A packaging plant that runs and repairs its own lines needs a four-axis palletizing robot arm. It is to take cartons of up to 400 x 300 mm from a conveyor and stack them on a pallet, work that people now do by hand. The arm stands on the floor in a dusty hall at 5 to 40 °C, runs two shifts a day and is wiped down with damp cloths. Cartons must stay level at every point of the path, also when the power fails. Drivers and programmers make mistakes, so a run into an end stop should cost a cheap part and an hour, not a new arm. Grease and motors are changed with the arm bolted down.

The control cabinet stands apart and is supplied separately. The plant's grippers exist already and fix the tool interface.

The maker is a general machine-building shop. It can't recover the cost of permanent moulds or dies at this volume, and it has no furnace for large parts.

| Need | Target or limit |
|---|---|
| Load at the flange, gripper included | 12 kg |
| Reach, turning axis to gripper axis | 1,480 mm |
| Rate, with a 170° swing each way | 8 cartons a minute |
| Total turn of the base | at least 300° |
| Repeatability | ±0.5 mm |
| Radius swept beside and behind the turning axis | at most 500 mm |
| Mass without cabinet | at most 200 kg |
| Supply | 220 V three-phase, 3 kW |
| Power failure | no axis drops or swings its load |
| Gripper interface | nine M8 on a 70 mm circle, 20 mm centring recess, 6 mm pin hole on the same circle |
| Yearly volume | 100 |
| Cost to make, without cabinet | about €12,000 |

# The design

**What the rate and the reach ask for**

Eight cartons a minute leave 7.5 s each. I allow 1.4 s for each swing, about 1 s for each of four up and down moves, and the rest for gripping. At full reach the load alone has 12 x 1.48² = 26 kg m² about the turning axis. With the arm I estimate 56 kg m².

**Layout**

1. *Two long links on a turning body.* The shoulder lies 182 mm ahead of the turning axis and 432 mm up. The lower arm is 560 mm, the forearm 680 mm, and the gripper axis lies 110 mm ahead of the wrist pivot. With the elbow opened to 147°, shoulder and wrist are 1,189 mm apart, so the reach is 182 + 1,189 + 110 = 1,481 mm.

2. *The forearm's motor sits at the shoulder.* At the elbow, servo and reducer (12 kg) would add 12 x 9.81 x 0.55 = 65 N m to the lower arm's load. Instead a 150 mm crank and a rod parallel to the lower arm drive the forearm's tail. The two shoulder motors stand opposite each other and sweep a radius of 430 mm.

3. *Links keep the wrist level.* A powered tilt axis would need another servo, reducer and brake at the far end, and could let a carton tip. Two parallelograms, joined by a triangle on the elbow pin, tie the wrist to the turret. Their shortest levers are 95 mm at the rear and 55 mm in front, so neither lies flat within its range.

4. *No counterweight.* Balancing 243 N m at 0.4 m behind the shoulder takes 62 kg. That makes 227 kg, over the limit. The motor can hold the arm.

**What each axis needs and has**

Link masses are estimates.

| Axis | Needed | Drive, rated / peak |
|---|---|---|
| J1 turn | 56 kg m² x 6.1 rad/s² = 340 N m, for 2.6 s of each 7.5 s: 200 N m rms | 320 / 950 N m |
| J2 lower arm | 34 kg at the elbow and 22 kg halfway: 243 N m to hold, about 55 to move | 400 / 1,000 N m |
| J3 forearm | 19 kg at 0.68 m plus the arm: 155 N m to hold, about 45 to move | 325 / 950 N m |
| J4 gripper | 0.25 kg m² x 25 rad/s² = 6 N m | 33 / 73 N m |

5. *Three 1.5 kW servos of one rating.* The two at the shoulder are alike, so one spare motor serves both; J1's is a shorter form. J2 and J3 share one reducer size (412 N m) with different gears, 121:1 and 81:1. J3 at 300°/s turns its motor at 4,050 rpm, under the 4,500 allowed.

6. *J1 has a hollow reducer* behind a 20:50 spur stage, 80.5:1 in all. It is rated for 490 N m, and its main bearings for 1,764 N m of tilt. The arm at full reach tilts it with about 600 N m. The spur stage puts the motor 70 mm off centre and leaves the middle free for cables.

7. *Spring brakes of 6 N m on J1 to J3.* They hold 6 x 121 = 726 N m at J2 and 486 N m at J3. J4 turns about a vertical axis, so gravity can't move it, and has none.

**Links and pivots**

8. *The drive rod loads its pivots hard.* With the elbow at 147°, J3's peak gives 950 / (0.150 x sin 147°) = 11.6 kN. A full-speed run into a J3 stop gives about 25 kN: the forearm's tail then sees an estimated 150 MPa, at 6 MPa for each kN. Each rod end has a double-row roller bearing with a static rating of 52 kN.

9. *Forearm in aluminium A356, the rest of the heavy structure in ductile iron.* An iron forearm of the same shape would weigh 2.6 times as much, out where J2 and J3 carry it. The lower arm's 22 kg costs J2 only 60 N m, so it stays iron.

10. *Preloaded tapered rollers at elbow, wrist and triangle.* They take out play for the repeatability. The triangle needs a pair because both links pull 16 to 18 mm beside its middle. Each spacer or shim is ground to its own casting, which costs fitting time but no selected bearings.

**End stops that break cheaply**

11. Polyurethane buffers meet the stops past the controller's limits. J2's peak torque on an 80 mm lever presses a 40 mm buffer with 12.5 kN, or 10 MPa.

12. At full speed J1 carries 56 x 3.89² / 2 = 424 J, more than its buffer can take. Its stop pin then bends in a slot of the ring, and is drawn out upward and renewed.

**Cables and air**

13. Eleven lines pass through the J1 reducer in a fixed tube. Only about 0.5 m between two clamps twists, and just 0.47 m of J4's two, which lie inside the bend. J1 keeps to 160° each way, so that these twist no more than 340° a metre; 170° would make it 362, and the cables are rated for 360. Only a run into the stop, at 171°, twists them further, to 364° at the first touch and more as the pin bends.

14. Over the elbow five lines lie in a flat sleeve, 380 mm free, that bends to a 31 mm radius at the tightest. The wrist leads make a 305 mm loop. The gripper's valve sits on the forearm.

**Making 100 a year**

- Pedestal, turret, lower arm, crank, drive rod, triangle, wrist bracket, motor adapters: sand-cast iron, then machined. Patterns are affordable where dies aren't. A welded turret would need stress relief in a furnace that the shop lacks. Castings get 1° of draft and 2.5 mm of stock on machined faces.
- Forearm and cable box: sand-cast aluminium. The foundry treats the forearm to T6.
- Pins: turned from quenched and tempered 42CrMo4. Spacers and shims: C45.
- Bent link, stop ring, covers: laser-cut plate, flat, so no bending tools.
- Gaskets: cut from rubber sheet.
- Upper link: tube and two turned eyes, welded, then both eyes bored in one clamping.
- Bought: servos, reducers, bearings, seals, buffers, valve, connectors.

**Assembly**

1. Screw the ring to the pedestal, fit the J1 stop pin, press in the cable tube.
2. Screw the J1 reducer under the turret, lower both, and screw the carrier from below.
3. Fit the J1 motor from above.
4. Join crank and drive rod, slide the crank's stub into the lower arm, and set both between the cheeks.
5. Push in the shoulder reducers, then adapters and motors, from outside.
6. Fit forearm, wrist, triangle and links.
7. Draw in the harness; close clamps and covers, and the cable box with its gasket.
8. Pin each axis through its reamed holes and set its encoder's zero.

For service, the shoulder motors come off outward, once the arm is propped, because their brakes go with them. The J4 motor lifts out upward with its wave generator, which opens that reducer for new grease. The J1 motor lifts out upward, but one of the forearm's stops stands over it and must come out first. New J1 grease goes in through the turret's floor and pushes the old out at a plug in the pedestal's left wall.

**Check against the brief**

| Target | Verdict |
|---|---|
| 12 kg | Met by the drives with a centred load; wrist to be tested with it, once its post is changed. Missed at the wrist with a load 150 mm off the gripper axis, until its post has a deeper section |
| Reach 1,480 mm | Met, 1,481 mm, only at the elbow's open limit |
| 8 a minute | To be tested |
| Turn 300° | Met, 320° with J1 held to 160° each way |
| ±0.5 mm | To be tested |
| Swept radius 500 mm | Met, 430 mm |
| 200 kg | Met, about 165 kg |
| 220 V, 3 kW | Voltage met. The motors add up to 4.9 kW and can all work at once; the draw over a cycle has to be worked out, and mean draw to be tested |
| Power failure | Met at rest: brakes hold J1 to J3, the links hold the tilt. Missed at full speed: J1 runs on about 50° (424 J / 483 N m), and J4 has no brake. How far J2 and J3 sink before theirs bite has to be worked out. The cabinet needs a buffer supply that lets the drives brake all four axes before the spring brakes close. J1 then still turns 26° (424 J / 950 N m): will that do for the buyer? |
| Cartons stay level | Met by the links' equal lengths; sag and play to be tested |
| Two shifts a day at 5 to 40 °C | To be tested, after the lives of reducers and bearings are worked out |
| Gripper interface | Met: nine M8 and a 6 mm pin hole on a 70 mm circle, 20 mm recess |
| Dust and wiping | Seals at the reducers and main pivots, and a rubber gasket under the cable box's lid, where a bare joint would let in dust and water. It is only 1 mm thick, which leaves 1 mm between the lid and the turret's stop dog; to be tested |
| Run into an end stop | J1 is meant to cost a pin and its buffer, once J4's two cables are longer. Missed at J3 until the forearm's tail, now within 10 % of yield, is thicker. All axes and the hour to be tested |
| Service while bolted down | Met for grease, shoulder and J4 motors; J1 motor to be tested |
| 100 a year | Met by sand casting and machining, without dies |
| €12,000 | Not costed; quotes for castings and bought parts are needed before release. Sand castings, flat plate and shared drives serve it |

Weak spots, all still open:

- The wrist bracket's post sees an estimated 240 MPa when the drives stop at peak torque. Ductile iron 400-15 yields at 250, and the model names no grade yet, so grade and section must be settled even for a centred load. A load 150 mm off the gripper axis raises the stress by about 60 %, beyond what the iron should carry, so grippers must hold cartons near their middle. The post must also get a deeper section, worked out for that off-centre load; it adds some mass at the wrist.
- A full-speed run into a J3 stop brings the forearm's tail to an estimated 150 MPa, against a yield of 165. If it breaks, the forearm falls, so the tail must be thickened, but not underneath, where it meets the fork's buffer and would cost reach; its section has to be worked out, and its room beside the drive rod checked.
- The twisted cables have only about 6 % in hand, and a run into the J1 stop takes J4's two past their rating. These need more than 171 / 360 = 0.475 m of free length, as the bending pin lets J1 turn further; the length has to be worked out and the room for it checked.

The model that follows still has the old post, tail and cable length, and the cabinet's buffer is yet to be specified. Post, tail, cables and buffer hold up the arm's release.

design.py (build123d, millimetres) builds the pieces and their assembly, and ends with product, the parts list, where each made piece names the folder of its shop programs. Its other words: bodies: what moves as one, the first standing still; joins: how the copies of a body hold; joints: a tree, each at 0 in the pose drawn; loops: pins that close a linkage; couples: gears, screws, belts and cables; cables: drawn only; order: each copy with the way it comes from, and how far; show: about six seconds of the product at work; stands: false if it is held, hung or bolted down; mounted: what a wall, door or bench holds; yearly: how many are made in a year; spec: the ratings, loads, sizes and flows of such a product; drives: what moves each axis; tools: tool points with their payload. Part 1 of 5:

FILE: design.py
"""Four-axis palletizing robot: it carries 12 kg and reaches 1480 mm.

Base and turret are built upright. The links are built lying on their side: X along the link, Z along its pivots,
toward the robot's right, and measured from the J1 axis.
"""

from functools import cache
from math import acos, atan2, cos, degrees, hypot, pi, radians, sin, tan

from build123d import *


def polar(radius, angle, centre=(0, 0)):
    return centre[0] + radius * cos(radians(angle)), centre[1] + radius * sin(radians(angle))


def circle_of(radius, count, first=0, centre=(0, 0)):
    return [polar(radius, first + 360 * k / count, centre) for k in range(count)]


def corners_of(length, width, centre=(0, 0)):
    return [(centre[0] + i * length / 2, centre[1] + j * width / 2) for i in (-1, 1) for j in (-1, 1)]


# Linkage
SHOULDER = (182, 432)
LOWER_ARM, FOREARM, TAIL = 560, 680, 150
LOWER_ANGLE, FORE_ANGLE = 117.6, 13.7
REAR_CORNER, FRONT_CORNER = polar(200, 161.5), polar(140, 43)  # the short sides of the two levelling loops
MID = 20  # the arms' middle plane
WRIST_OFFSET, FLANGE_DROP = 110, 90
ELBOW = polar(LOWER_ARM, LOWER_ANGLE, SHOULDER)
WRIST = polar(FOREARM, FORE_ANGLE, ELBOW)
HORN = (SHOULDER[0] + REAR_CORNER[0], SHOULDER[1] + REAR_CORNER[1])

# Shop practice
DRAFT, BLEND, STOCK, PRINT, LEAD_IN, EDGE, PLAY = 1, 3, 2.5, 25, 0.5, 0.3, 0.04
PITCH = {3: 0.5, 4: 0.7, 5: 0.8, 6: 1, 8: 1.25, 10: 1.5, 12: 1.75, 20: 2.5}
FINE_PITCH, RELIEF = {8: 1, 10: 1, 16: 1.5, 20: 1.5}, {10: 1.6, 16: 2.5}
TAP_DRILL = {3: 2.5, 4: 3.3, 5: 4.2, 6: 5, 8: 6.8, 10: 8.5, 12: 10.2}
CLEARANCE = {3: 3.4, 4: 4.5, 5: 5.5, 6: 6.6, 8: 9, 10: 11}
SOCKET_HEAD = {3: (5.5, 2.5), 4: (7, 3), 5: (8.5, 4), 6: (10, 5), 8: (13, 6), 10: (16, 8), 12: (18, 10)}  # across, key
BUTTON_HEAD = {3: (5.7, 1.65, 2), 4: (7.6, 2.2, 2.5), 5: (9.5, 2.75, 3), 6: (10.5, 3.3, 4), 8: (14, 4.4, 5)}  # across, high, key
MILLED_PLAY = 0.1  # on seats too large for the boring head
EDGE_BREAK = 0.5  # on the cut rims of pieces too large to tumble
BREAK_TIP = 0.8  # depth of the chamfer mill's point beside a pad that stands only 1 over its flank
SHEET, THIN_SHEET, THICK_SHEET, EYE, RING_PLATE = 3.04, 1.9, 6.35, 15.88, 19.05  # stock plate

# Pedestal and stop ring
PEDESTAL_R, PEDESTAL_WALL, PEDESTAL_TOP = 147, 11, 102
FOOT_REACH, FOOT_WIDTH, FOOT_HEIGHT, RIB = 216, 94, 16, 7
FOOT_HOLE = (188, 29)  # out along the rib, and to each side of it
ANCHOR_D = 18
ANCHORS = corners_of(2 * (FOOT_HOLE[0] + FOOT_HOLE[1]) * cos(pi / 4), 2 * (FOOT_HOLE[0] - FOOT_HOLE[1]) * cos(pi / 4))
LEVELLERS, LEVELLER_TRAVEL = [(y, x) for x, y in ANCHORS], 4
LOCATORS, LOCATOR = circle_of(180, 2, 45), (10, 10)  # reamed holes under two feet, for the floor plate's pins
DECK_UNDER, DECK_SEAT, DECK_TOP, DECK_MOUTH_D, DECK_MOUTH_TOP = 33, 50, 53, 66, 40
GUARD_R, GUARD_SEAT, GUARD_SCREWS = 133, 5, circle_of(118, 4, 45)
RING_R, RING_BORE_R, RING_TOP = 174, 122, PEDESTAL_TOP + RING_PLATE
STOP_R = 163
STOP_HOLES = [polar(STOP_R, angle) for angle in range(-150, 151, 10) if angle]
RING_SCREWS = circle_of(133, 6, 30)
BOX_PAD_TOP = PEDESTAL_TOP - 3

# Cable box
BOX_REAR, BOX_FRONT, BOX_WIDTH, BOX_BOTTOM, BOX_TOP, BOX_WALL = -258, -158, 140, 19, 123, 5
BOX_MIDDLE = ((BOX_REAR + BOX_FRONT) / 2, 0)
LID_SCREWS, LID_GASKET = corners_of(84, 124, BOX_MIDDLE), 1  # the stop dog, close above the lid, leaves no room for a thicker one
INLETS = [(-32, 84), (32, 84)]  # across, up
INLET_D, INLET_SCREWS = 30, 34
AIR_INLET, HARNESS_WAY, HARNESS_WAY_D = (0, 42), (0, 48), 48
BOARD_SIZE, BOARD_PLACE, BOARD_SEAT = (72, 44, 1.6), (BOX_MIDDLE[0], 36), 32
EARTH_POST, EARTH_SEAT = (-196, -46), 37
BOARD_HOLES, BOARD_CORNER, BOARD_PLUG = corners_of(64, 36), 4, (15, 12)
CELL_PLACE, CELL_PEGS = (-26, -4), [(2.75, 6), (49.25, -6)]  # Keystone 2460 holder for an AA cell

# J1 drive: a hollow cycloidal reducer of the RV-50C class behind one spur stage
J1_OUTPUT_D, J1_PILOT_D, J1_FLANGE_D, J1_FLANGE = 150, 186, 222, (78, 100)
J1_CARRIER_SCREWS, J1_CASE_SCREWS = circle_of(60, 9), circle_of(102, 8, 22.5)
J1_MODULE, PINION_TEETH, WHEEL_TEETH, BACKLASH = 2, 20, 50, 0.08
J1_SUN_TEETH, J1_PLANET_TEETH, J1_PINS, J1_INNER_MODULE = 50, 30, 52, 1.25
J1_PLANET_R = J1_INNER_MODULE * (J1_SUN_TEETH + J1_PLANET_TEETH) / 2
J1_REDUCTION = 1 + J1_PINS * J1_PLANET_TEETH / J1_SUN_TEETH
J1_MOTOR_ANGLE = 35
J1_MOTOR = polar(J1_MODULE * (PINION_TEETH + WHEEL_TEETH) / 2, J1_MOTOR_ANGLE)
J1_MOTOR_SEAT, J1_SEAT_R, J1_SEAT_REACH, J1_PILOT_DEPTH, GEAR_ROOM_TOP = 158, 57, 115.5, 4, 140
WHEEL_SEAT, WHEEL_WIDTH, WHEEL_BORE, WHEEL_SCREWS = 124, 12, 54, circle_of(35, 6)
PINION_WIDTH, PINION_HUB, PINION_OVERHANG = 14, 30, 0.5  # it stands over the shaft's end, so that the washer clamps it
TUBE_D, TUBE_BORE, TUBE_TOP, TUBE_COLLAR = 40, 34, 160, (50, 4)
CARRIER_BORE, TUBE_LAND, TUBE_GROOVE, TUBE_GROOVE_D = 42, 14, (6, 8), 39.5
J1_SEAL, SLEEVE_BEARING, SEAL_BOSS = (TUBE_D, 52, 7), (45, 58, 7), (34, 157)  # 6809; the boss's radius and top
J1_SEAL_FOOT = GEAR_ROOM_TOP + SLEEVE_BEARING[2] + 1
J1_GREASE = [(-15, 78), (22, -38)]  # inlet and vent, in the gear room's ceiling
SUMP_R, SUMP_WIDTH, SUMP_DEPTH, GREASE_WAY_D = 45, 12, 7, 10  # a groove in the deck takes what comes down through the carrier
DRAIN_ANGLE, DRAIN_HEIGHT, DRAIN_PLUG = 100, 41, (12, 12)  # from there out through the left wall, between two carrier screws

# Harness: each line's diameter and its place across and up in the bundle
HARNESS = {"J4 power": (6, -6, 8), "J4 encoder": (5, 0.5, 8), "tool": (4, 5.5, 7.5), "valve": (4, 10, 6.5),
           "J1 power": (8, -10.5, 1), "J3 power": (8, -2, 0), "J1 encoder": (6, 5.5, 1), "J3 encoder": (6, 12, 0),
           "J2 power": (8, -8, -7), "J2 encoder": (6, 0, -8), "air": (6, 7, -7)}
HARNESS_BEND, HARNESS_DIP = 29, 17  # where it lies still
HARNESS_SWEEP, HARNESS_ARCH = 48, (-94, -30, 318)  # where J1 twists it
TUBE_GRIP = 12
CLAMP_PLACE, CLAMP_SEAT, CLAMP_SIZE, CLAMP_SCREWS = (-13, -60), 160, (30, 58, 36), [(0, -21), (0, 21)]

# The arm's five lines cross the elbow side by side, woven into a flat sleeve between two clamps: each line's place across it
IN_SLEEVE = {"tool": -10.5, "J4 encoder": -6, "air": -0.5, "J4 power": 5.5, "valve": 10.5}
SLEEVE_WIDTH, SLEEVE_THICK = 26, 7
ARM_CLAMP_SIZE, ARM_CLAMP_RISE, ARM_CLAMP_SCREWS = (16, 40, 32), 18, [(0, -16.5), (0, 16.5)]
IN_WRAP = {"J4 power": 2.5, "J4 encoder": -3}  # over the wrist, toward the outside of the loop
WRAP_D, CLIP_PLACE, CLIP_EYE, CLIP_WIDTH, CLIP_FOOT = 13, (72, 36), (-14, 8.6), 12, 1.6  # the two J4 leads, and their clip on the wrist

# Turret
DRUM_R, DRUM_BOTTOM, DRUM_LEDGE, DRUM_RIM, TURRET_WALL, TURRET_FLOOR = 142, 124, 223, 276, 12, 152
SKIRT_R = 118
CHEEK, HOUSING_INNER, HOUSING_OUTER, HOUSING_R = 118, 80, 133, 96
TURRET_BACK, COVER_WIDTH, COVER_BOTTOM = -130, 110, 165
CHIN, FRONT_WALL_TOP, LEDGE_TOP, LEDGE_END = (136, 204), 280, (326, 340), 10
HOUSING_POINT, HOUSING_BROW = (60, 422), (130, 528)
CHEEK_WINDOW, CHEEK_HOLE, CHEEK_HOLE_D = (38, 236, 34, 22), (167, 319), 32
CHEEK_LUG = [(22, 395), (-9, 390, 3), (-9, 368, 3), (4, 350), (22, 350)]  # inside the right cheek, under the horn
REAR_EYES, FRONT_EYES, FRONT_EYE_SEAT = [(-68, -106), (-68, 106)], [(251, -112), (251, 112)], 526
COVER_SCREWS, COVER_HOLE = corners_of(98, 70, (0, 220)), (0, 209)
DOG_SCREWS, DOG_FOOT = corners_of(80, 22, (0, 144)), 96
DOG_PLATE, DOG_REACH, DOG_WIDTH, DOG_HEIGHT = 8, 40, 24, (128, 156)
DOG_BACKING = (56, 13)  # the foot is thicker round the nose
DOG_DOWEL, DOG_DOWEL_PLACE = (16, 24), (0, 140)  # takes the blow off the screws

# Stops. Each is met 1 to 2 degrees past the controller's limit, but J1's 11 degrees past, as its cables set that limit
STOP_PIN_D, STOP_HEAD, STOP_SEAT, STOP_SPOT_D, BUSH_GRIP = 16, (22, 4), 19, 24, 0.5
PULLER = (10, 12)  # thread in the fork pin's head
RING_STOP, RING_BUSH = (159, 0), (24, 28)  # a bush or buffer: across, long
J1_PIN_NECK, J1_PIN_SHANK, J1_PIN_SEAT, J1_PIN_GROOVE, DRIFT_D = 18, 22, (44, 94), (54, 59), 8  # it stands in a lug of the pedestal
STOP_LUG_REACH, STOP_LUG_WIDTHS, STOP_LUG_BOTTOM = 177, (84, 36), 36  # at its root and at its face
STOP_SLOT = (44, 23)  # in the ring: room for the pin to bend in a crash
CRANK_STOPS, CRANK_BUSH = [polar(121, 68, SHOULDER), polar(111, 223.5, SHOULDER)], (40, 28)
CRANK_STOP_FACE = HOUSING_INNER - 1
FORK_STOP, FORK_PIN, FORK_BUSH = (472, -4.5), (-41, 75), (40, 80)  # the forearm meets it folded, and its tail stretched
ARM_BUFFER, BUFFER_STUD, BUFFER_LEVER, BUFFER_LANE, BUFFER_SEATS = (40, 20), 12, 80, 55, (20, -10)  # on the lower arm's back, and on its heel
ARM_STOP_ANGLES = (123.5, 8.5)

# Mastering: a pin through two reamed holes finds each axis's zero again
MASTER_D, J1_MASTER_D, J4_MASTER_D = 8, 6, 4
J1_MASTER, J1_MASTER_DEPTH = (-150, 0), 12  # dog and pedestal, with the arm straight ahead
J2_MASTER_R, J3_MASTER_R = 99, 104
CHEEK_MASTERS = [polar(J2_MASTER_R, 120, SHOULDER), polar(J3_MASTER_R, 180, SHOULDER)]  # lower arm 30 degrees back, forearm level
J4_MASTER_ANGLE, J4_MASTER_DROP = 100, 80  # skirt and tool flange

# Shoulder drives: cycloidal reducers of the RV-42N class, measured from the output face
OUTPUT_FACE = 77
RV_PILOT_D, RV_FLANGE_D, RV_FLANGE, RV_OUTPUT_D, RV_CARRIER, RV_SPIGOT_D = 133, 159, (36, 56), 112, 52, 40
RV_PINS, RV_PLANET_R, J2_TEETH, J3_TEETH = 40, 30, (15, 45), (20, 40)  # module 1: input gear, spur gear
RV_BOLTS = [polar(r, 60 + 120 * k + side) for k in range(3) for r, side in ((46, -11), (46, 11), (32, 0))]
SCREW_PHASE = 77
RV_SCREWS = circle_of(72.5, 8, SCREW_PHASE + 22.5)
ADAPTER_INNER, ADAPTER_OUTER = circle_of(72.5, 8, SCREW_PHASE), circle_of(85, 8, SCREW_PHASE)
ADAPTER_R, ADAPTER_DISC, ADAPTER_NECK_R, ADAPTER_LENGTH = 91, 10, 61, 47
ADAPTER_GREASE = circle_of(52, 2, 90)
INPUT_SEAL = (28, 40, 7)
FLOATING_PLAY = 0.4  # of the left reducer's seat: the pilot bearing centres that reducer before its case is screwed tight
GASKET, GASKET_GAP = 1.5, 1.2  # an adapter seats on its reducer's flange alone; its rim presses a gasket on the housing

# Servo motors
FRAME, MOTOR_PILOT_D, MOTOR_SCREWS, MOTOR_FLANGE = 90, 80, circle_of(50, 4, 45), 10
SHAFT_D, SHAFT_LENGTH, KEY, KEYWAY = 19, 35, (6, 25), 12.3  # DIN 6885 key 6 x 6 x 25
SHOULDER_BODY, J1_BODY, STATOR_END, BRAKE_START = 156, 146, 106, 114
ENCODER_LENGTH, ENCODER_R, ENCODER_CROWN = 31, 37, 8
POWER_SOCKET, ENCODER_SOCKET = 88, 15  # from the flange; from the rear of the body
SMALL_FRAME, SMALL_PILOT_D, SMALL_SCREWS, SMALL_BODY, SMALL_LENGTH = 60, 50, circle_of(35, 4, 45), 62, 89
SMALL_SHAFT_D, SMALL_SHAFT_LENGTH, SMALL_KEY = 14, 30, (5, 16)

# Rod-end pivots. FOOT is the height of the lower face of each bearing housing, and of the tail's eye
BOSS_R, BOSS_LENGTH, EYE_GAP = 28, 24, 2
PIVOT_BEARING, PIVOT_SHOULDER, PIVOT_HOLE = (20, 37, 9), 4, 32  # 6904
CAP_SCREWS, CAP_FLANGE, CAP_SPIGOT, CAP_GAP = circle_of(23, 6, 35), 5, 2, 0.15
PIN_HEAD, PIN_KEY, PIN_SOCKET = 6, 10, (10.2, 8)  # the hex socket's drill and depth
HORN_FOOT, FRONT_FOOT, TAIL_FOOT, CRANK_FOOT = 106, 111, -18, -38
PIVOT_CAP = (PIVOT_BEARING[1], BOSS_R - 0.5, 16.5, 13)  # spigot's seat, radii of flange and crown, height
# The drive rod carries 12 kN at most, on a sealed double-row roller bearing NNF 5004 in each end
ROD_BEARING, ROD_BOSS_R, ROD_SHOULDER, ROD_HOLE, ROD_EYE, ROD_SPACER = (20, 42, 30), 31, 2, 37, 22, 4
TAIL_EYE, TAIL_BUSH_D = 40, 32  # a steel bush through the forearm's tail carries its pin
TAIL_FACE = TAIL_FOOT + TAIL_EYE + CAP_SPIGOT
ROD_MOUTHS = [CRANK_FOOT + ROD_SHOULDER + ROD_BEARING[2] + CAP_SPIGOT, TAIL_FOOT - ROD_SPACER]  # at the crank, at the tail
ROD_FEET = [CRANK_FOOT, ROD_MOUTHS[1] - ROD_BEARING[2] - ROD_SHOULDER]

# Lower arm and crank
ARM_FRONT, ARM_REAR, ARM_HALF, ARM_WALL, HUB_R = -57, 22, 56, 7, 57
FORK_START, FORK_FULL, FORK_HALF, FORK_GAP, EAR_R = 425, 490, 67, 46, 45
FRONT_NOTCH, REAR_NOTCH = 436, 460
HUB_FLAT = 49  # lets the drive rod pass
SLOT, SLOT_END, REAR_WINDOW = (12, 48), 92, (98, -12, 74, 32)
EAR_FACE = 68  # from the middle plane
ARM_LUG = 160
PANEL_PLACE, PANEL_SIZE = (363, MID), (98, 66)
PANEL_SCREWS = corners_of(86, 54, PANEL_PLACE)
TIE_PLACE, TIE_SIZE, TIE_WINDOW = (358, MID), 46, (22, 42)
TIE_SCREWS = corners_of(34, 34, TIE_PLACE)
SHOULDER_LANE = 24  # where the harness passes the stops
PILOT_BEARING = (40, 68, 15)  # 6008
CRANK_FACE, CRANK_WEB, CRANK_HUB_R, EYE_R = 40, (47, 75), 60, 22
STUB_COLLAR, STUB_SEAT, STUB_FLOAT = 4.5, 28, 1.5
PILOT_SEAT = STUB_COLLAR + STUB_FLOAT + PILOT_BEARING[2] - CRANK_FACE

# Elbow
ELBOW_BEARING, ELBOW_SEAL = (30, 55, 17), (38, 55, 7)  # 32006
PRELOAD, SPACER_STOCK = 0.03, 0.45  # of the tapered pairs; grinding stock on each face of their spacers
ELBOW_FLANGE, ELBOW_SCREWS = (42, 8), circle_of(36, 6)
TRIANGLE_PLATE, TRIANGLE_HUB, TRIANGLE_HUB_R, TRIANGLE_NECK_R, TRIANGLE_HOLE = (113, 125), (97, 129), 31, 28, 37.5
ELBOW_CAP_SCREWS = circle_of(26, 4, 20)
# The links pull beside the triangle, so its hub and its front corner each have two tapered roller bearings, back to back
TRIANGLE_BEARING, TRIANGLE_SEAL, CORNER_BEARING, CUP_SHOULDER = (25, 42, 12), (32, 42, 4), (20, 37, 12), 2  # 32905 and 32904
CORNER_O_RING, CORNER_GROOVE = (38, 2.5), 1  # bore and cord; it seals the gap to the upper link's eye
TRIANGLE_CONE, CORNER_CONE = (bearing[2] + CUP_SHOULDER / 2 for bearing in (TRIANGLE_BEARING, CORNER_BEARING))  # the cones' outer faces, from each pair's middle
TRIANGLE_MIDDLE, CORNER_MIDDLE = TRIANGLE_HUB[1] - CAP_SPIGOT - TRIANGLE_CONE, FRONT_FOOT - EYE_GAP + CORNER_CONE

# Forearm
ROOT_HALF, TIP_HALF, TIP_R, FOREARM_WALL, FOREARM_EDGE = 42, 30, 29, 5, 7
HUMP, WAIST = (-8, 76), (119, -13)
ROOT_WALL, ROOT_WALL_ENDS = 12, (-62, 12)  # thicker from the tail to past the hub
FOREARM_WINDOWS, WINDOW_SIZE = [(345, 12), (516, 6)], (44, 22)
CABLE_EXIT, TUBE_ENTRY, LEAD_HOLE = (600, 36), 240, (97, 29)
HARNESS_WINDOW = (58, 134, 32)  # place, length, width
FORE_CLAMP_PLACE, FORE_CLAMP_WALL = (200, -7), 7.6
GLAND_THREAD, TUBE_ENTRY_D, LEAD_HOLE_D = 20, 24, 10
GLAND_KNEE, GLAND_BEND, GLAND_NOSE, GLAND_SWIVEL = 8, 45, 18, 25  # an elbow gland; it leans to the left, and is turned toward the back
OUTLET_SEAT, OUTLET_SIZE, OUTLET_SCREWS = -13, (72, 30), [(-30, 0), (30, 0)]  # a plate over the left front window
AIR_OUTLETS, TOOL_SOCKET = [(-13, 4), (13, 4)], (0, -6)
VALVE_PLACE, VALVE_SEAT = (175, 7), 62
VALVE_SCREWS = [(VALVE_PLACE[0] - 9, VALVE_PLACE[1] + 7), (VALVE_PLACE[0] + 9, VALVE_PLACE[1] - 7)]

# Links
BENT_WIDTH, BENT_OFFSET, BENT_KNEE, BENT_EYE_R, BENT_EYES = 33, 70, 118, 25, [(0, 0), (LOWER_ARM, 0)]
ROD_WIDTH, ROD_HEAD_WIDTH, ROD_HEADS = 30, 36, (70, 128)
LINK_TUBE, LINK_PLANE, TUBE_SOCKET = (19.05, 3), 98, 4
REAR_EYE_LENGTH, FRONT_EYE_R, FRONT_EYE = 22, 19, (86, 116)
POST_BEARING, POST_BALL = (12, 22, 7), (18, 10)  # GE 12 UK to ISO 12240-1, in the tube's plane; diameter and width of its ball
FRONT_EYE_MOUTH = (24, FRONT_EYE[1] - LINK_PLANE - POST_BEARING[2] / 2)  # diameter and depth; it takes the nut's socket, then the cap's spigot
POST_PIN_D, SMALL_CAP_SCREWS, SMALL_CAP_FLANGE = 16, circle_of(15.5, 4, 45), 3

# Wrist; heights are measured from its pivot
WRIST_BEARING, WRIST_SEAL = (25, 47, 15), (30, 47, 7)  # 32005
WRIST_GAP, WRIST_FACE, WRIST_EAR_R, WRIST_FLANGE, WRIST_SCREWS = 32, 44, 30, (25, 5), circle_of(19.5, 6, 15)
CUP_R, CUP_TOP, CUP_BOTTOM, CUP_GAP = 57, -18, -58, 0.3  # the rim stands back by the gap, so that the skirt clamps the reducer
POST_WIDTH, POST, POST_HEAD_R, POST_LOCK_ANGLE = 26, (64, 84), 17, -30
POST_FOOT = [(14, 24, 65, 16, 78), (-12, 36, 63, 24, 83), (-30, 68, 58, 32, 85), (-50, 92, 48, 44, 86)]  # at each height: width and place of its back, and of its face
FOOT_ARCH = (36, -39)  # radius and crown of its lower lip
SKIRT_D, SKIRT_LENGTH, SKIRT_WALL = 98, 26, 3
WAVE_FLANGE, WAVE_BODY_D, WAVE_PILOT_D, WAVE_BORE, WAVE_RATIO = (93, 7), 72, 56, 14, 50  # size 20 strain wave unit
WAVE_SCREWS, WAVE_OUTPUT_SCREWS = circle_of(41, 6), circle_of(19, 6)
TOOL_D, TOOL_THICK, TOOL_HOLES, TOOL_RECESS = 85, 14, circle_of(35, 9), (20, 4)
TOOL_PIN, TOOL_PIN_D, FLANGE_DOWEL, FLANGE_DOWEL_PLACE = polar(35, 180), 6, (4, 12), polar(21, 30)  # they clock the gripper and the flange

UP = (Align.CENTER, Align.CENTER, Align.MIN)
DOWN = (Align.CENTER, Align.CENTER, Align.MAX)


# Sketches and features

def outline(*corners):
    """A polygon; a third number rounds that corner."""
    area = sum(a[0] * b[1] - b[0] * a[1] for a, b in zip(corners, corners[1:] + corners[:1]))
    with BuildSketch(mode=Mode.PRIVATE) as sketch:
        Polygon(*[c[:2] for c in (corners if area > 0 else corners[::-1])], align=None)
        for x, y, radius in (c for c in corners if len(c) == 3):
            fillet(sketch.vertices().sort_by_distance((x, y, 0))[0], radius)
    return sketch.sketch


def belt(*wheels):
    """The outline of a belt laid anticlockwise round circles (x, y, r); a negative radius makes a hollow corner."""
    spans = []
    for (x0, y0, r0), (x1, y1, r1) in zip(wheels, wheels[1:] + wheels[:1]):
        side = degrees(atan2(y1 - y0, x1 - x0) - acos((r0 - r1) / hypot(x1 - x0, y1 - y0)))
        spans.append((polar(r0, side, (x0, y0)), polar(r1, side, (x1, y1))))
    with BuildSketch(mode=Mode.PRIVATE) as sketch:
        with BuildLine():
            for (start, end), (following, _) in zip(spans, spans[1:] + spans[:1]):
                Line(start, end)
                TangentArc(end, following, tangent=Vector(end) - Vector(start))
        make_face()
    return sketch.sketch


def plate(length, width, radius, centre=(0, 0)):
    a, b, d, c = corners_of(length, width, centre)
    return outline(*[(*corner, radius) for corner in (a, b, c, d)])


def disc(radius, centre=(0, 0)):
    with BuildSketch(mode=Mode.PRIVATE) as sketch:
        with Locations(centre):
            Circle(radius)
    return sketch.sketch


def gear_outline(module, teeth, backlash):
    """Involute teeth of 20 degrees, the first one on +X."""
    pitch_r = module * teeth / 2
    base_r, tip_r, root_r = pitch_r * cos(radians(20)), pitch_r + module, pitch_r - 1.25 * module
    involute = lambda r: tan(acos(min(base_r / r, 1))) - acos(min(base_r / r, 1))
    half = lambda r: degrees((pi * module / 2 - backlash) / (2 * pitch_r) + involute(pitch_r) - involute(r))
    start_r = max(base_r, root_r)
    radii = (start_r, (start_r + tip_r) / 2, tip_r)
    with BuildSketch(mode=Mode.PRIVATE) as sketch:
        with BuildLine():
            for k in range(teeth):
                middle = 360 * k / teeth
                for side in (-1, 1):
                    ThreePointArc(*[polar(r, middle + side * half(r)) for r in radii])
                    if root_r < start_r:
                        Line(*[polar(r, middle + side * half(start_r)) for r in (root_r, start_r)])
                Line(polar(tip_r, middle - half(tip_r)), polar(tip_r, middle + half(tip_r)))
                Line(polar(root_r, middle + half(start_r)), polar(root_r, middle + 360 / teeth - half(start_r)))
        make_face()
    return sketch.sketch


def prism(shape, low, high, edge=0, plane=Plane.XY):
    """An outline drawn out from one height to another, with its rims rounded."""
    with BuildPart(mode=Mode.PRIVATE) as body:
        extrude(Pos(0, 0, low) * shape, high - low, dir=(0, 0, 1))
        if edge:
            levels = body.edges().group_by(Axis.Z)
            fillet(levels[0] + levels[-1], edge)
    return plane.location * body.part


def drafted(shape, low, high, parting, edge=0, plane=Plane.XY):
    """The same for a casting: the outline lies in the parting, and the walls lean in from there."""
    with BuildPart(mode=Mode.PRIVATE) as body:
        for end in (high, low):
            if end != parting:
                half = Solid.extrude_taper(shape.face(), (0, 0, abs(end - parting)), DRAFT)
                if edge:
                    half = half.fillet(edge, half.edges().group_by(Axis.Z)[-1])
                add(Pos(0, 0, parting) * (half if end > parting else half.mirror(Plane.XY)))
    return plane.location * body.part


def inside_corners(body):
    """The edges at which a casting's faces meet in a sharp hollow."""
    normals = {}
    for face in body.faces():
        for edge in face.edges():
            normals.setdefault(edge, []).append(face.normal_at(edge @ 0.5))
    sharp = {edge: (pair[0] - pair[-1]) for edge, pair in normals.items() if pair[0].dot(pair[-1]) < 0.94}
    return ShapeList(edge for edge, aside in sharp.items() if body.part.is_inside(edge @ 0.5 + aside.normalized() * 0.2))


def turned(*profile):
    """A body of revolution about Z, from its half section (radius, height)."""
    with BuildPart(mode=Mode.PRIVATE) as body:
        revolve(Plane.XZ * outline(*profile), Axis.Z)
    return body.part


def ring(bore, outside, low, high):
    return turned((bore / 2, low), (outside / 2, low), (outside / 2, high), (bore / 2, high))


def sleeve(bore, outside, low, high):
    """A ring with lead-ins to its bore."""
    r = bore / 2
    return turned((r + LEAD_IN, low), (outside / 2, low), (outside / 2, high), (r + LEAD_IN, high), (r, high - LEAD_IN), (r, low + LEAD_IN))


def places(frame, points, height=0):
    """Places on a frame, at a height above it."""
    return [frame * Pos(x, y, height) for x, y in points]


def drill(spots, diameter, depth, above=0):
    """Plain holes, down each place's Z."""
    with Locations(*[spot * Pos(0, 0, above) for spot in spots]):
        Cylinder(diameter / 2, depth + above, align=DOWN, mode=Mode.SUBTRACT)


def tap(spots, size, depth, through=False, above=0):
    """Tapped holes; a blind one is drilled three pitches deeper."""
    drill(spots, size, depth, above)
    if not through:
        drill(spots, TAP_DRILL[size], depth + 3 * PITCH[size])


def seat(spots, diameter, depth):
    """Fitting bores with a lead-in."""
    r = diameter / 2
    cutter = turned((0, 0), (r + LEAD_IN, 0), (r, -LEAD_IN), (r, -depth), (0, -depth))
    with Locations(*spots):
        add(cutter, mode=Mode.SUBTRACT)


def spot_face(spots, diameter, height=STOCK + 1):
    """Takes the stock off a cast pad."""
    drill(spots, diameter, 0, above=height)


def sunk_head(size):
    return 2.24 * size + 0.2


def countersink(spots, size, depth, tapped=False):
    """Holes for ISO 10642 screws."""
    r, head = (size if tapped else CLEARANCE[size]) / 2, sunk_head(size) / 2
    cutter = turned((0, 0), (head, 0), (r, r - head), (r, -depth), (0, -depth))
    with Locations(*spots):
        add(cutter, mode=Mode.SUBTRACT)


def flat_at(part, spot):
    """The flat face that lies round a place, in its plane."""
    plane = Plane(spot)
    centres = {face: plane.to_local_coords(face.center()) for face in part.faces().filter_by(plane)}
    return min((face for face, centre in centres.items() if abs(centre.Z) < 0.001), key=lambda face: centres[face].length)


def break_rims(body, *spots):
    """Breaks the edge of the round pad at each place."""
    for spot in spots:
        r = flat_at(body.part, spot).outer_wire().edges().sort_by(SortBy.LENGTH)[-1].radius - EDGE_BREAK
        add(spot * turned((r, 0), (r + 2 * BREAK_TIP, 0), (r + BREAK_TIP, -BREAK_TIP)), mode=Mode.SUBTRACT)


def bearing_boss(spot):
    """Machines the housing of a rod-end pivot; the place is on its inner face."""
    mouth = spot * Pos(0, 0, BOSS_LENGTH)
    spot_face([mouth], 2 * BOSS_R + 4)
    drill([mouth], PIVOT_HOLE, BOSS_LENGTH + 3)
    seat([mouth], PIVOT_BEARING[1], BOSS_LENGTH - PIVOT_SHOULDER)
    tap(places(mouth, CAP_SCREWS), 4, 9)


# Frames: the Z of each points out of the face that it is named for
TOP, UNDER = Location(), Location(Plane((0, 0, 0), (1, 0, 0), (0, 0, -1)))
SIDE = Location(Plane.XZ)
BACK = Location(Plane((0, 0, 0), (0, -1, 0), (-1, 0, 0)))
AHEAD = Location(Plane.YZ)
RIGHT = SIDE * Pos(*SHOULDER)
LEFT = RIGHT * Rot(0, 180, 0)
LINK_UNDER = Location(Plane.XZ)  # on a link: its -Y face, with X along it and Y across
LINK_OVER = Location(Plane((0, 0, 0), (1, 0, 0), (0, 1, 0)))  # its +Y face, with Y across to the left
J1_MOTOR_FRAME = Pos(*J1_MOTOR, J1_MOTOR_SEAT) * Rot(0, 0, J1_MOTOR_ANGLE - 90)
CUP = Pos(WRIST_OFFSET, 0, MID) * Rot(-90, 0, 0)  # the J4 axis in the wrist bracket
OUTLET = Pos(*FOREARM_WINDOWS[1], OUTLET_SEAT) * UNDER  # on the forearm
BUFFERS = [LINK_OVER * Pos(way * BUFFER_LEVER, -BUFFER_LANE, height) for way, height in zip((1, -1), BUFFER_SEATS)]  # on the lower arm
DOG = BACK * Pos(0, 0, -TURRET_BACK)
J4_MASTER = Rot(0, 0, J4_MASTER_ANGLE) * AHEAD
DRAIN = Rot(0, 0, DRAIN_ANGLE) * AHEAD * Pos(0, DRAIN_HEIGHT, PEDESTAL_R)
J1_PIN_LOCK = AHEAD * Pos(0, sum(J1_PIN_GROOVE) / 2, STOP_LUG_REACH)
GLAND, FORE_CLAMP = (Pos(*place, MID) * LINK_OVER for place in (CABLE_EXIT, FORE_CLAMP_PLACE))  # on the forearm
GLAND_MOUTH = Rot(0, 0, GLAND_SWIVEL) * Pos(0, 0, GLAND_KNEE) * Rot(-GLAND_BEND, 0, 0) * Pos(0, 0, GLAND_NOSE)  # on the gland
FORE_CLAMP_SCREWS = [spot * UNDER for spot in places(FORE_CLAMP, ARM_CLAMP_SCREWS, -FORE_CLAMP_WALL)]
CLIP = Pos(0, CUP_TOP - 1, MID) * Rot(-DRAFT, 0, 0) * LINK_OVER * Pos(*CLIP_PLACE)  # on the wrist's cup


def from_below(points, height, frame=TOP):
    """Places that look down a frame's Z."""
    return [spot * UNDER for spot in places(frame, points, height)]


def mirrored(points):
    return [(x, -y) for x, y in points]


# Base

@cache
def pedestal_room():
    """The core under the deck; at the back the harness dips through it."""
    with BuildPart() as room:
        add(drafted(disc(PEDESTAL_R - PEDESTAL_WALL), -PRINT, DECK_UNDER - 2, -STOCK, edge=5))
        add(drafted(plate(40, 64, 10, (-110, 0)), -STOCK, DECK_TOP + 6, -STOCK))
        for screw in GUARD_SCREWS:
            add(drafted(disc(8, screw), GUARD_SEAT - STOCK, DECK_UNDER, DECK_UNDER), mode=Mode.SUBTRACT)
    return room.part


@cache
def pedestal_casting():
    inner_r, top = PEDESTAL_R - PEDESTAL_WALL, PEDESTAL_TOP + STOCK
    half = FOOT_WIDTH / 2
    foot = outline((125, -half), (FOOT_REACH - 17, -half, 10), (FOOT_REACH, -20, 10), (FOOT_REACH, 20, 10), (FOOT_REACH - 17, half, 10), (125, half))
    rib = outline((inner_r + 4, FOOT_HEIGHT - 4), (FOOT_REACH - 18, FOOT_HEIGHT - 4), (PEDESTAL_R + 5, PEDESTAL_TOP - 3), (inner_r + 4, PEDESTAL_TOP - 3))
    root, face = (width / 2 for width in STOP_LUG_WIDTHS)
    lug = outline((inner_r - 2, -root), (STOP_LUG_REACH, -face, 10), (STOP_LUG_REACH, face, 10), (inner_r - 2, root))
    with BuildSketch() as well:
        Circle(inner_r)
        with Locations(*RING_SCREWS):
            Circle(10, mode=Mode.SUBTRACT)
        fillet(well.vertices().filter_by(lambda v: any(hypot(v.X - x, v.Y - y) < 11 for x, y in RING_SCREWS)), 5)
    with BuildPart() as casting:
        add(drafted(disc(PEDESTAL_R), -STOCK, top, -STOCK))
        with PolarLocations(0, 4, 45):
            add(drafted(foot, -STOCK, FOOT_HEIGHT, -STOCK, edge=2))
            add(prism(rib, -RIB, RIB, plane=Plane.XZ) & drafted(plate(2 * FOOT_REACH, RIB + 2, 1), 0, top, 0))
        add(drafted(plate(38, 104, 6, (BOX_FRONT - STOCK + 17.5, 0)), -STOCK, BOX_PAD_TOP, -STOCK, edge=2))
        add(drafted(lug, STOP_LUG_BOTTOM, J1_PIN_SEAT[1] + 1, STOP_LUG_BOTTOM, edge=2))
        fillet(inside_corners(casting), BLEND)
        add(drafted(well.sketch, DECK_TOP, top, top, edge=5), mode=Mode.SUBTRACT)
        add(pedestal_room(), mode=Mode.SUBTRACT)
    return casting.part


@cache
def make_pedestal():
    with BuildPart() as pedestal:
        add(pedestal_casting())
        split(bisect_by=Plane.XY, keep=Keep.TOP)
        split(bisect_by=Plane.XY.offset(PEDESTAL_TOP), keep=Keep.BOTTOM)
        add(prism(plate(20, 120, 1, (BOX_FRONT - 10, 0)), -1, PEDESTAL_TOP), mode=Mode.SUBTRACT)
        seat(places(TOP, ANCHORS, FOOT_HEIGHT), ANCHOR_D, FOOT_HEIGHT)
        tap(places(TOP, LEVELLERS, FOOT_HEIGHT), 12, FOOT_HEIGHT, through=True)
        tap(places(TOP, RING_SCREWS, PEDESTAL_TOP), 8, 14)
        seat([Pos(0, 0, DECK_TOP)], J1_OUTPUT_D + MILLED_PLAY, DECK_TOP - DECK_SEAT)
        seat([Pos(0, 0, DECK_SEAT)], TUBE_COLLAR[0], TUBE_COLLAR[1])
        drill([Pos(0, 0, DECK_SEAT)], CARRIER_BORE, DECK_SEAT)
        drill(places(TOP, J1_CARRIER_SCREWS, DECK_SEAT), CLEARANCE[10], DECK_SEAT)
        spot_face(from_below(J1_CARRIER_SCREWS, DECK_UNDER), 20)
        spot_face(from_below([(0, 0)], DECK_MOUTH_TOP), DECK_MOUTH_D, DECK_MOUTH_TOP)
        spot_face(from_below(GUARD_SCREWS, GUARD_SEAT), 20)
        tap(from_below(GUARD_SCREWS, GUARD_SEAT), 4, 12)
        seat(from_below(LOCATORS, 0), *LOCATOR)
        tap(places(BACK, INLETS, -BOX_FRONT), 8, 14)
        drill(places(BACK, [HARNESS_WAY], -BOX_FRONT), HARNESS_WAY_D, 34)
        drill([Pos(*J1_MASTER, BOX_PAD_TOP)], J1_MASTER_D, J1_MASTER_DEPTH, above=1)
        # Seat of the J1 stop pin, with a hole for a drift
        mouth = Pos(*RING_STOP, J1_PIN_SEAT[1])
        spot_face([mouth], STOP_SPOT_D + 2)
        seat([mouth], J1_PIN_SHANK, J1_PIN_SEAT[1] - J1_PIN_SEAT[0])
        drill([mouth], DRIFT_D, J1_PIN_SEAT[1] - STOP_LUG_BOTTOM)
        tap([J1_PIN_LOCK], 4, STOP_LUG_REACH - RING_STOP[0] - J1_PIN_NECK / 2, through=True)
        # Outlet of the J1 grease
        add(ring(2 * SUMP_R - SUMP_WIDTH, 2 * SUMP_R + SUMP_WIDTH, DECK_SEAT - SUMP_DEPTH, DECK_SEAT), mode=Mode.SUBTRACT)
        r, depth = TAP_DRILL[DRAIN_PLUG[0]] / 2, PEDESTAL_R - SUMP_R
        add(DRAIN * turned((0, 0), (r, 0), (r, -depth), (0, -depth - 0.6 * r)), mode=Mode.SUBTRACT)
        tap([DRAIN], DRAIN_PLUG[0], DRAIN_PLUG[1] + 4)
    return pedestal.part


@cache
def make_harness_guard():
    """Closes the pedestal under the harness."""
    with BuildPart() as guard:
        extrude(disc(GUARD_R), THIN_SHEET)
        drill(places(TOP, GUARD_SCREWS, THIN_SHEET), CLEARANCE[4], THIN_SHEET)
    return guard.part


@cache
def stop_ring_blank():
    with BuildPart() as blank:
        with BuildSketch():
            Circle(RING_R)
            Circle(RING_BORE_R, mode=Mode.SUBTRACT)
            with Locations((BOX_FRONT + 1, 0)):
                Rectangle(40, 2 * RING_R, align=(Align.MAX, Align.CENTER), mode=Mode.SUBTRACT)
        extrude(amount=RING_PLATE)
    return blank.part


@cache
def make_stop_ring():
    with BuildPart() as stop_ring:
        add(stop_ring_blank())
        with BuildSketch(), Locations(RING_STOP):
            SlotOverall(*STOP_SLOT, rotation=90)
        extrude(amount=RING_PLATE, mode=Mode.SUBTRACT)
        chamfer(stop_ring.edges().filter_by(Plane.XY), EDGE_BREAK)
        tap(places(TOP, STOP_HOLES, RING_PLATE), 8, RING_PLATE, through=True)
        countersink(places(TOP, RING_SCREWS, RING_PLATE), 8, RING_PLATE)
        drill([Pos(*J1_MASTER, RING_PLATE)], CLEARANCE[J1_MASTER_D], RING_PLATE)
    return stop_ring.part


@cache
def make_j1_stop_pin():
    """A crash bends its neck, inside the ring's slot. The shank stays straight, and is drawn out upward once its set screw is loose."""
    (foot, shoulder), (low, high), top = J1_PIN_SEAT, J1_PIN_GROOVE, RING_TOP + RING_BUSH[1]
    r, neck = (J1_PIN_SHANK - PLAY) / 2, J1_PIN_NECK / 2
    with BuildPart() as pin:
        add(turned((0, foot), (r - 1, foot), (r, foot + 1), (r, low), (r - 1, low), (r - 1, high), (r, high), (r, shoulder), (neck, shoulder + 4),
                   (neck, top - 1), (neck - 1, top), (0, top)))
    return pin.part


def stop_pin(length):
    """Stands on the underside of its head, and is tight in its seat only. A crash bends it; it is then renewed."""
    head, high, tight, free = STOP_HEAD[0] / 2, STOP_HEAD[1], (STOP_PIN_D + 0.05) / 2, (STOP_PIN_D - PLAY) / 2
    return turned((0, -high), (head - LEAD_IN, -high), (head, LEAD_IN - high), (head, 0), (tight, 0), (tight, STOP_SEAT - 2), (free, STOP_SEAT - 1),
                  (free, length - 1), (free - 1, length), (0, length))


@cache
def make_stop_pin():
    with BuildPart() as pin:
        add(stop_pin(STOP_SEAT + CRANK_BUSH[1]))
    return pin.part


@cache
def make_fork_pin():
    with BuildPart() as pin:
        add(stop_pin(FORK_PIN[1] - FORK_PIN[0]))
        tap(from_below([(0, 0)], -STOP_HEAD[1]), *PULLER)
    return pin.part


@cache
def cable_box_room():
    top, floor = BOX_TOP + STOCK, BOX_BOTTOM + BOX_WALL
    with BuildPart() as room:
        add(drafted(plate(BOX_FRONT - BOX_REAR - 2 * BOX_WALL - 1, BOX_WIDTH - 2 * BOX_WALL, 5, BOX_MIDDLE), floor, top + PRINT, top, edge=BLEND))
        for screw in LID_SCREWS:
            add(drafted(disc(7.5, screw), floor - 3, top, floor - 3), mode=Mode.SUBTRACT)
        for x, y in BOARD_HOLES:
            add(drafted(disc(5, (BOARD_PLACE[0] + x, BOARD_PLACE[1] + y)), floor - 3, BOARD_SEAT, floor - 3), mode=Mode.SUBTRACT)
        add(drafted(disc(6, EARTH_POST), floor - 3, EARTH_SEAT + 2, floor - 3), mode=Mode.SUBTRACT)
        add(drafted(plate(12, 24, 3, (BOX_REAR + 3.5, 0)), floor - 3, AIR_INLET[1] + 12, floor - 3), mode=Mode.SUBTRACT)  # boss of the air coupling
    return room.part


@cache
def cable_box_skin():
    return drafted(plate(BOX_FRONT - BOX_REAR + 2 * STOCK + 2, BOX_WIDTH + 2, 4, BOX_MIDDLE), BOX_BOTTOM, BOX_TOP + STOCK, BOX_TOP, edge=2)


@cache
def make_cable_box():
    with BuildPart() as box:
        add(cable_box_skin())
        add(cable_box_room(), mode=Mode.SUBTRACT)
        with Locations((*BOX_MIDDLE, BOX_TOP)):
            Box(BOX_FRONT - BOX_REAR, 2 * BOX_WIDTH, BOX_TOP, align=DOWN, mode=Mode.INTERSECT)
        tap(places(TOP, LID_SCREWS, BOX_TOP), 4, 10)
        tap(places(Pos(*BOARD_PLACE), BOARD_HOLES, BOARD_SEAT), 3, 8)
        spot_face([Pos(*EARTH_POST, EARTH_SEAT)], 16)
        tap([Pos(*EARTH_POST, EARTH_SEAT)], 5, 10)
        drill(places(BACK, INLETS, -BOX_REAR), INLET_D, 10)
        for inlet in INLETS:
            tap(places(BACK, corners_of(INLET_SCREWS, INLET_SCREWS, inlet), -BOX_REAR), 4, 9, through=True)
        tap(places(BACK, [AIR_INLET], -BOX_REAR), 12, 11, through=True)
        drill(places(AHEAD, INLETS, BOX_FRONT), CLEARANCE[8], 10)
        spot_face(places(BACK, INLETS, BOX_WALL - BOX_FRONT), 16)
        drill(places(AHEAD, [HARNESS_WAY], BOX_FRONT), HARNESS_WAY_D, 10)
    return box.part


@cache
def make_box_lid():
    with BuildPart() as lid:
        extrude(plate(BOX_FRONT - BOX_REAR, BOX_WIDTH + 2, 2, BOX_MIDDLE), SHEET)
        drill(places(TOP, LID_SCREWS, SHEET), CLEARANCE[4], SHEET)
    return lid.part


@cache
def make_lid_gasket():
    """Covers the cable box's rim and its screw bosses."""
    with BuildPart() as gasket:
        extrude(plate(BOX_FRONT - BOX_REAR, BOX_WIDTH + 2, 2, BOX_MIDDLE), LID_GASKET)
        add(prism(plate(BOX_FRONT - BOX_REAR - 2 * BOX_WALL - 1, BOX_WIDTH - 2 * BOX_WALL, 5, BOX_MIDDLE), -1, LID_GASKET + 1), mode=Mode.SUBTRACT)
        with Locations(*places(TOP, LID_SCREWS)):
            Cylinder(5.5, LID_GASKET, align=UP)
        drill(places(TOP, LID_SCREWS, LID_GASKET), CLEARANCE[4], LID_GASKET)
    return gasket.part


@cache
def make_battery_board():
    with BuildPart() as board:
        extrude(plate(*BOARD_SIZE[:2], BOARD_CORNER), BOARD_SIZE[2])
        drill(places(TOP, BOARD_HOLES, BOARD_SIZE[2]), 3.2, BOARD_SIZE[2])
        drill(places(Pos(*CELL_PLACE), CELL_PEGS, BOARD_SIZE[2]), 2.65, BOARD_SIZE[2])
    return board.part


@cache
def make_cable_tube():
    """Keeps the harness out of the J1 grease: an O-ring seals it in the reducer's bore, a lip seal at the top. Its collar is pressed into the deck."""
    bore, r, collar, length = TUBE_BORE / 2, TUBE_D / 2, (TUBE_COLLAR[0] + 0.05) / 2, TUBE_TOP - DECK_SEAT
    land, root, (low, high) = (CARRIER_BORE - 0.1) / 2, TUBE_GROOVE_D / 2, TUBE_GROOVE
    with BuildPart() as tube:
        add(turned((bore + 1, -TUBE_COLLAR[1]), (collar - LEAD_IN, -TUBE_COLLAR[1]), (collar, LEAD_IN - TUBE_COLLAR[1]), (collar, 0),
                   (land, 0), (land, low), (root, low), (root, high), (land, high), (land, TUBE_LAND - 2), (r, TUBE_LAND),
                   (r, length - 3), (r - 1, length), (bore + 1, length), (bore, length - 1), (bore, 1 - TUBE_COLLAR[1])))
    return tube.part


# Turret

def grown(wheels, by):
    return belt(*[(x, y, r + by) for x, y, r in wheels])


def housing_outline(grow=0, point=True):
    """The raised pad round each shoulder reducer."""
    return grown([(*SHOULDER, HOUSING_R), (HOUSING_BROW[0] + 4, HOUSING_BROW[1] - 10, 10), *[(HOUSING_POINT[0] + 5, HOUSING_POINT[1], 4)] * point], grow)


def cheek_outline(horn):
    """As it lies in the parting."""
    front = [(-52, CHIN[1] + 4, 4), (CHIN[0] - 2, CHIN[1] + 4, 4), (*SHOULDER, HOUSING_R - 1), (HOUSING_BROW[0] + 4, HOUSING_BROW[1] - 11, 10)]
    back = [(82, 508, -15), (56, 523, -30), (*HORN, BOSS_R + 4), (-27, 381, -30)] if horn else []
    return grown([*front, *back, (-52, DRUM_RIM - 6, 4)], 2)


def slab(back, low, high):
    """Gives the flats of a round body their draft, for a parting in the XZ plane."""
    return drafted(outline((back, low), (DRUM_R + 20, low), (DRUM_R + 20, high), (back, high)), -DRUM_R - 5, DRUM_R + 5, 0, plane=Plane.XZ)

@cache
def turret_skin():
    pad, face, seat_z = HOUSING_OUTER - 2, HOUSING_OUTER + STOCK, J1_FLANGE[1] - STOCK - 2
    with BuildPart() as skin:
        add(turned((0, DRUM_BOTTOM - 1), (DRUM_R, DRUM_BOTTOM - 1), (DRUM_R, DRUM_RIM, 2), (0, DRUM_RIM)))
        add(slab(TURRET_BACK - STOCK - 1, DRUM_BOTTOM - 0.5, DRUM_RIM + 10), mode=Mode.INTERSECT)
        for way in (1, -1):
            inner, outer = way * CHEEK, way * (CHEEK + 30)
            add(drafted(plate(2 * DRUM_R, 80, 2, (0, DRUM_LEDGE + 39.5)), inner, outer, outer, plane=Plane.XZ), mode=Mode.SUBTRACT)
            add(drafted(housing_outline(0.8), way * HOUSING_INNER, way * pad, way * HOUSING_INNER, edge=3, plane=Plane.XZ))
            add(drafted(disc(ADAPTER_R + 1, SHOULDER), inner, way * face, inner, plane=Plane.XZ))
        add(prism(disc(SKIRT_R), seat_z - 1, DRUM_BOTTOM + 5) & slab(-DRUM_R, seat_z, DRUM_RIM))
        add(drafted(cheek_outline(horn=True), 0, CHEEK, 0, plane=Plane.XZ))
        add(drafted(cheek_outline(horn=False), -CHEEK, 0, 0, plane=Plane.XZ))
        fillet(inside_corners(skin).filter_by_position(Axis.Z, CHIN[1] - 5, DRUM_LEDGE + 5), BLEND)
        add(drafted(disc(BOSS_R + 0.5, HORN), HORN_FOOT, HORN_FOOT + BOSS_LENGTH + STOCK, HORN_FOOT, plane=Plane.XZ))
        add([*eye_bosses(), crank_stop_lug()])
    return skin.part


def eye_bosses():
    """They run out level into the crowns of the housings."""
    return [prism(belt((x, y, 13), (SHOULDER[0] + 18, 0.96 * y, 19)), SHOULDER[1] + 20, FRONT_EYE_SEAT) for x, y in FRONT_EYES]


def crank_stop_lug():
    x, z = CRANK_STOPS[0]
    return prism(belt((x, z, 20), (x - 7, z - 29, 23)), -CRANK_STOP_FACE - STOP_SEAT - 2, -CRANK_STOP_FACE, edge=3, plane=Plane.XZ)


def arm_stop_lug():
    """A wedge on the right cheek: each of the lower arm's buffers meets one of its faces squarely."""
    (back, heel), far = [height + ARM_BUFFER[1] for height in BUFFER_SEATS], BUFFER_LEVER + ARM_BUFFER[0] / 2 + 1
    corners = [(angle, x, y) for angle, y, ends in zip(ARM_STOP_ANGLES, (back, heel), ((59, far), (-far, -69))) for x in ends]
    wedge = outline(*[(*polar(y, angle + 90, polar(x, angle)), 3) for angle, x, y in corners])
    return RIGHT * prism(wedge, BUFFER_LANE - ARM_BUFFER[0] / 2, CHEEK - TURRET_WALL + 1)


@cache
def turret_room():
    """All that the core takes out: the gear room, the drum, the gap between the cheeks and the ways for the harness."""
    inner_r, gap, back = DRUM_R - TURRET_WALL, CHEEK - TURRET_WALL, TURRET_BACK + TURRET_WALL
    floor, lean = CHIN[1] + TURRET_WALL, tan(radians(33))
    wall = lambda z: CHIN[0] - 14 + (z - CHIN[1]) * lean
    between = outline((0, floor), (wall(floor), floor, 8), (wall(FRONT_WALL_TOP), FRONT_WALL_TOP), (310, FRONT_WALL_TOP), (310, 580), (-160, 580), (-160, DRUM_RIM), (-40, DRUM_RIM))
    with BuildPart() as room:
        add(turned((0, TURRET_FLOOR), (inner_r, TURRET_FLOOR, 6), (inner_r, DRUM_LEDGE - TURRET_WALL, 6), (0, DRUM_LEDGE - TURRET_WALL)))
        add(prism(disc(inner_r - 1) & plate(2 * DRUM_R, 2 * gap, 1), TURRET_FLOOR + 20, DRUM_RIM + 4))
        split(bisect_by=Plane.YZ.offset(back), keep=Keep.TOP)
        add(prism(between, -gap, gap, plane=Plane.XZ))
        add(prism(plate(84, 120, 12, (0, COVER_BOTTOM + 68)), TURRET_BACK - 30, back + 4, plane=Plane.YZ))
        for way in (1, -1):
            pad = housing_outline(point=way > 0)  # the left one leaves a straight way down to the J1 motor's screws
            add(prism(pad, way * (HOUSING_INNER + 25) - 25, way * (HOUSING_INNER + 25) + 25, edge=3, plane=Plane.XZ), mode=Mode.SUBTRACT)
        for eye in REAR_EYES:
            add(prism(disc(12, eye), DRUM_LEDGE - 20, DRUM_RIM), mode=Mode.SUBTRACT)
        add(prism(disc(J1_SEAT_R, J1_MOTOR) & disc(J1_SEAT_REACH), TURRET_FLOOR - 1, J1_MOTOR_SEAT + STOCK), mode=Mode.SUBTRACT)
        add(prism(disc(SEAL_BOSS[0]), TURRET_FLOOR - 1, SEAL_BOSS[1]), mode=Mode.SUBTRACT)
        add(prism(plate(*CLAMP_SIZE[:2], 3, CLAMP_PLACE), TURRET_FLOOR - 1, CLAMP_SEAT), mode=Mode.SUBTRACT)
        # On the right the front wall rises to a ledge with a round nose
        low, (inner, outer) = FRONT_WALL_TOP - 6, LEDGE_TOP
        ledge = prism(outline((wall(low), low), (wall(low) + 30, low), (wall(outer) + 30, outer), (wall(inner), inner)), LEDGE_END, gap + 1, plane=Plane.XZ)
        nose = ledge.edges().group_by(Axis.Y)[-1].sort_by(Axis.Z)[-1]
        add(ledge.fillet(14, [nose]) & turret_skin(), mode=Mode.SUBTRACT)
        add(prism(outline(*CHEEK_LUG), HOUSING_INNER, gap + 1, plane=Plane.XZ), mode=Mode.SUBTRACT)
        add([*eye_bosses(), crank_stop_lug(), arm_stop_lug()], mode=Mode.SUBTRACT)
        add(prism(disc(19, CRANK_STOPS[1]), -gap - 1, -CRANK_STOP_FACE, plane=Plane.XZ), mode=Mode.SUBTRACT)
        x, z, length, height = CHEEK_WINDOW
        add(prism(plate(length, height, 3, (x, z)), -CHEEK - 12, CHEEK + 12, plane=Plane.XZ))
        add(prism(disc(RV_PILOT_D / 2 - STOCK, SHOULDER), -HOUSING_OUTER - 15, HOUSING_OUTER + 15, plane=Plane.XZ))
        gear_r, gear_top = J1_PILOT_D / 2 - STOCK, GEAR_ROOM_TOP - STOCK
        add(turned((0, J1_FLANGE[1] - 20), (gear_r, J1_FLANGE[1] - 20), (gear_r, gear_top, 3), (0, gear_top)))
        pilot, low = MOTOR_PILOT_D / 2 - STOCK, gear_top - 6 - J1_MOTOR_SEAT
        add(J1_MOTOR_FRAME * turned((0, low), (pilot, low), (pilot, 1), (pilot + STOCK, 1 + STOCK), (0, 1 + STOCK)))
    return room.part


@cache
def turret_casting():
    with BuildPart() as casting:
        add(turret_skin())
        add(turret_room(), mode=Mode.SUBTRACT)
    return casting.part


@cache
def make_turret():
    with BuildPart() as turret:
        add(turret_casting())
        # J1: reducer seat, gear room, bearing, seal and motor seat
        split(bisect_by=Plane.XY.offset(J1_FLANGE[1]), keep=Keep.TOP)
        seat(from_below([(0, 0)], J1_FLANGE[1]), J1_PILOT_D + MILLED_PLAY, GEAR_ROOM_TOP - J1_FLANGE[1])
        tap(from_below(J1_CASE_SCREWS, J1_FLANGE[1]), 10, 21)
        seat(from_below([(0, 0)], GEAR_ROOM_TOP), SLEEVE_BEARING[1] - 0.02, SLEEVE_BEARING[2])
        seat(from_below([(0, 0)], J1_SEAL_FOOT - 1), J1_SEAL[1], J1_SEAL[2] + 1)
        drill(from_below([(0, 0)], GEAR_ROOM_TOP), TUBE_D + 4, 24)
        drill([J1_MOTOR_FRAME], MOTOR_PILOT_D, J1_PILOT_DEPTH)
        spot_face([J1_MOTOR_FRAME], 2 * J1_SEAT_R + 2)
        tap(places(J1_MOTOR_FRAME, MOTOR_SCREWS), 6, 12)
        countersink(places(TOP, J1_GREASE, TURRET_FLOOR), 6, TURRET_FLOOR - GEAR_ROOM_TOP, tapped=True)
        tap(places(Pos(*CLAMP_PLACE), CLAMP_SCREWS, CLAMP_SEAT), 6, 11)
        # Shoulder housings
        for side, play in ((RIGHT, MILLED_PLAY), (LEFT, FLOATING_PLAY)):
            face = side * Pos(0, 0, HOUSING_OUTER)
            spot_face([face], 2 * ADAPTER_R + 6)
            seat([face], RV_FLANGE_D + 1, RV_FLANGE[1] - RV_FLANGE[0])
            floor = side * Pos(0, 0, OUTPUT_FACE + RV_FLANGE[0])
            seat([floor], RV_PILOT_D + play, OUTPUT_FACE + RV_FLANGE[0] - HOUSING_INNER + 1)
            tap(places(floor, RV_SCREWS + ADAPTER_INNER), 6, 17)
            tap(places(face, ADAPTER_OUTER), 5, 12)
        seat(places(SIDE, [CHEEK_HOLE], CHEEK) + from_below([CHEEK_HOLE], -CHEEK, SIDE), CHEEK_HOLE_D, TURRET_WALL + 1)
        stops = from_below(CRANK_STOPS, -CRANK_STOP_FACE - STOP_SEAT, SIDE)
        spot_face(stops, STOP_SPOT_D, CHEEK - CRANK_STOP_FACE)
        seat(from_below(CRANK_STOPS[1:], -CHEEK, SIDE), STOP_SPOT_D, TURRET_WALL)
        seat(stops, STOP_PIN_D, STOP_SEAT + 0.5)
        drill(from_below(CHEEK_MASTERS, -HOUSING_OUTER, SIDE), MASTER_D, HOUSING_OUTER - HOUSING_INNER)
        bearing_boss(SIDE * Pos(*HORN, HORN_FOOT))
        break_rims(turret, SIDE * Pos(*HORN, HORN_FOOT + BOSS_LENGTH), *[side * Pos(0, 0, HOUSING_OUTER) for side in (RIGHT, LEFT)])
        # Back face and lifting eyes
        split(bisect_by=Plane.YZ.offset(TURRET_BACK), keep=Keep.TOP)
        tap(places(BACK, COVER_SCREWS, -TURRET_BACK), 4, 7)
        tap(places(DOG, DOG_SCREWS), 6, 14)
        seat(places(DOG, [DOG_DOWEL_PLACE]), DOG_DOWEL[0], DOG_DOWEL[1] / 2 + 1)
        eyes = places(TOP, REAR_EYES, DRUM_RIM) + places(TOP, FRONT_EYES, FRONT_EYE_SEAT)
        tap(eyes, 8, 17)
    return turret.part
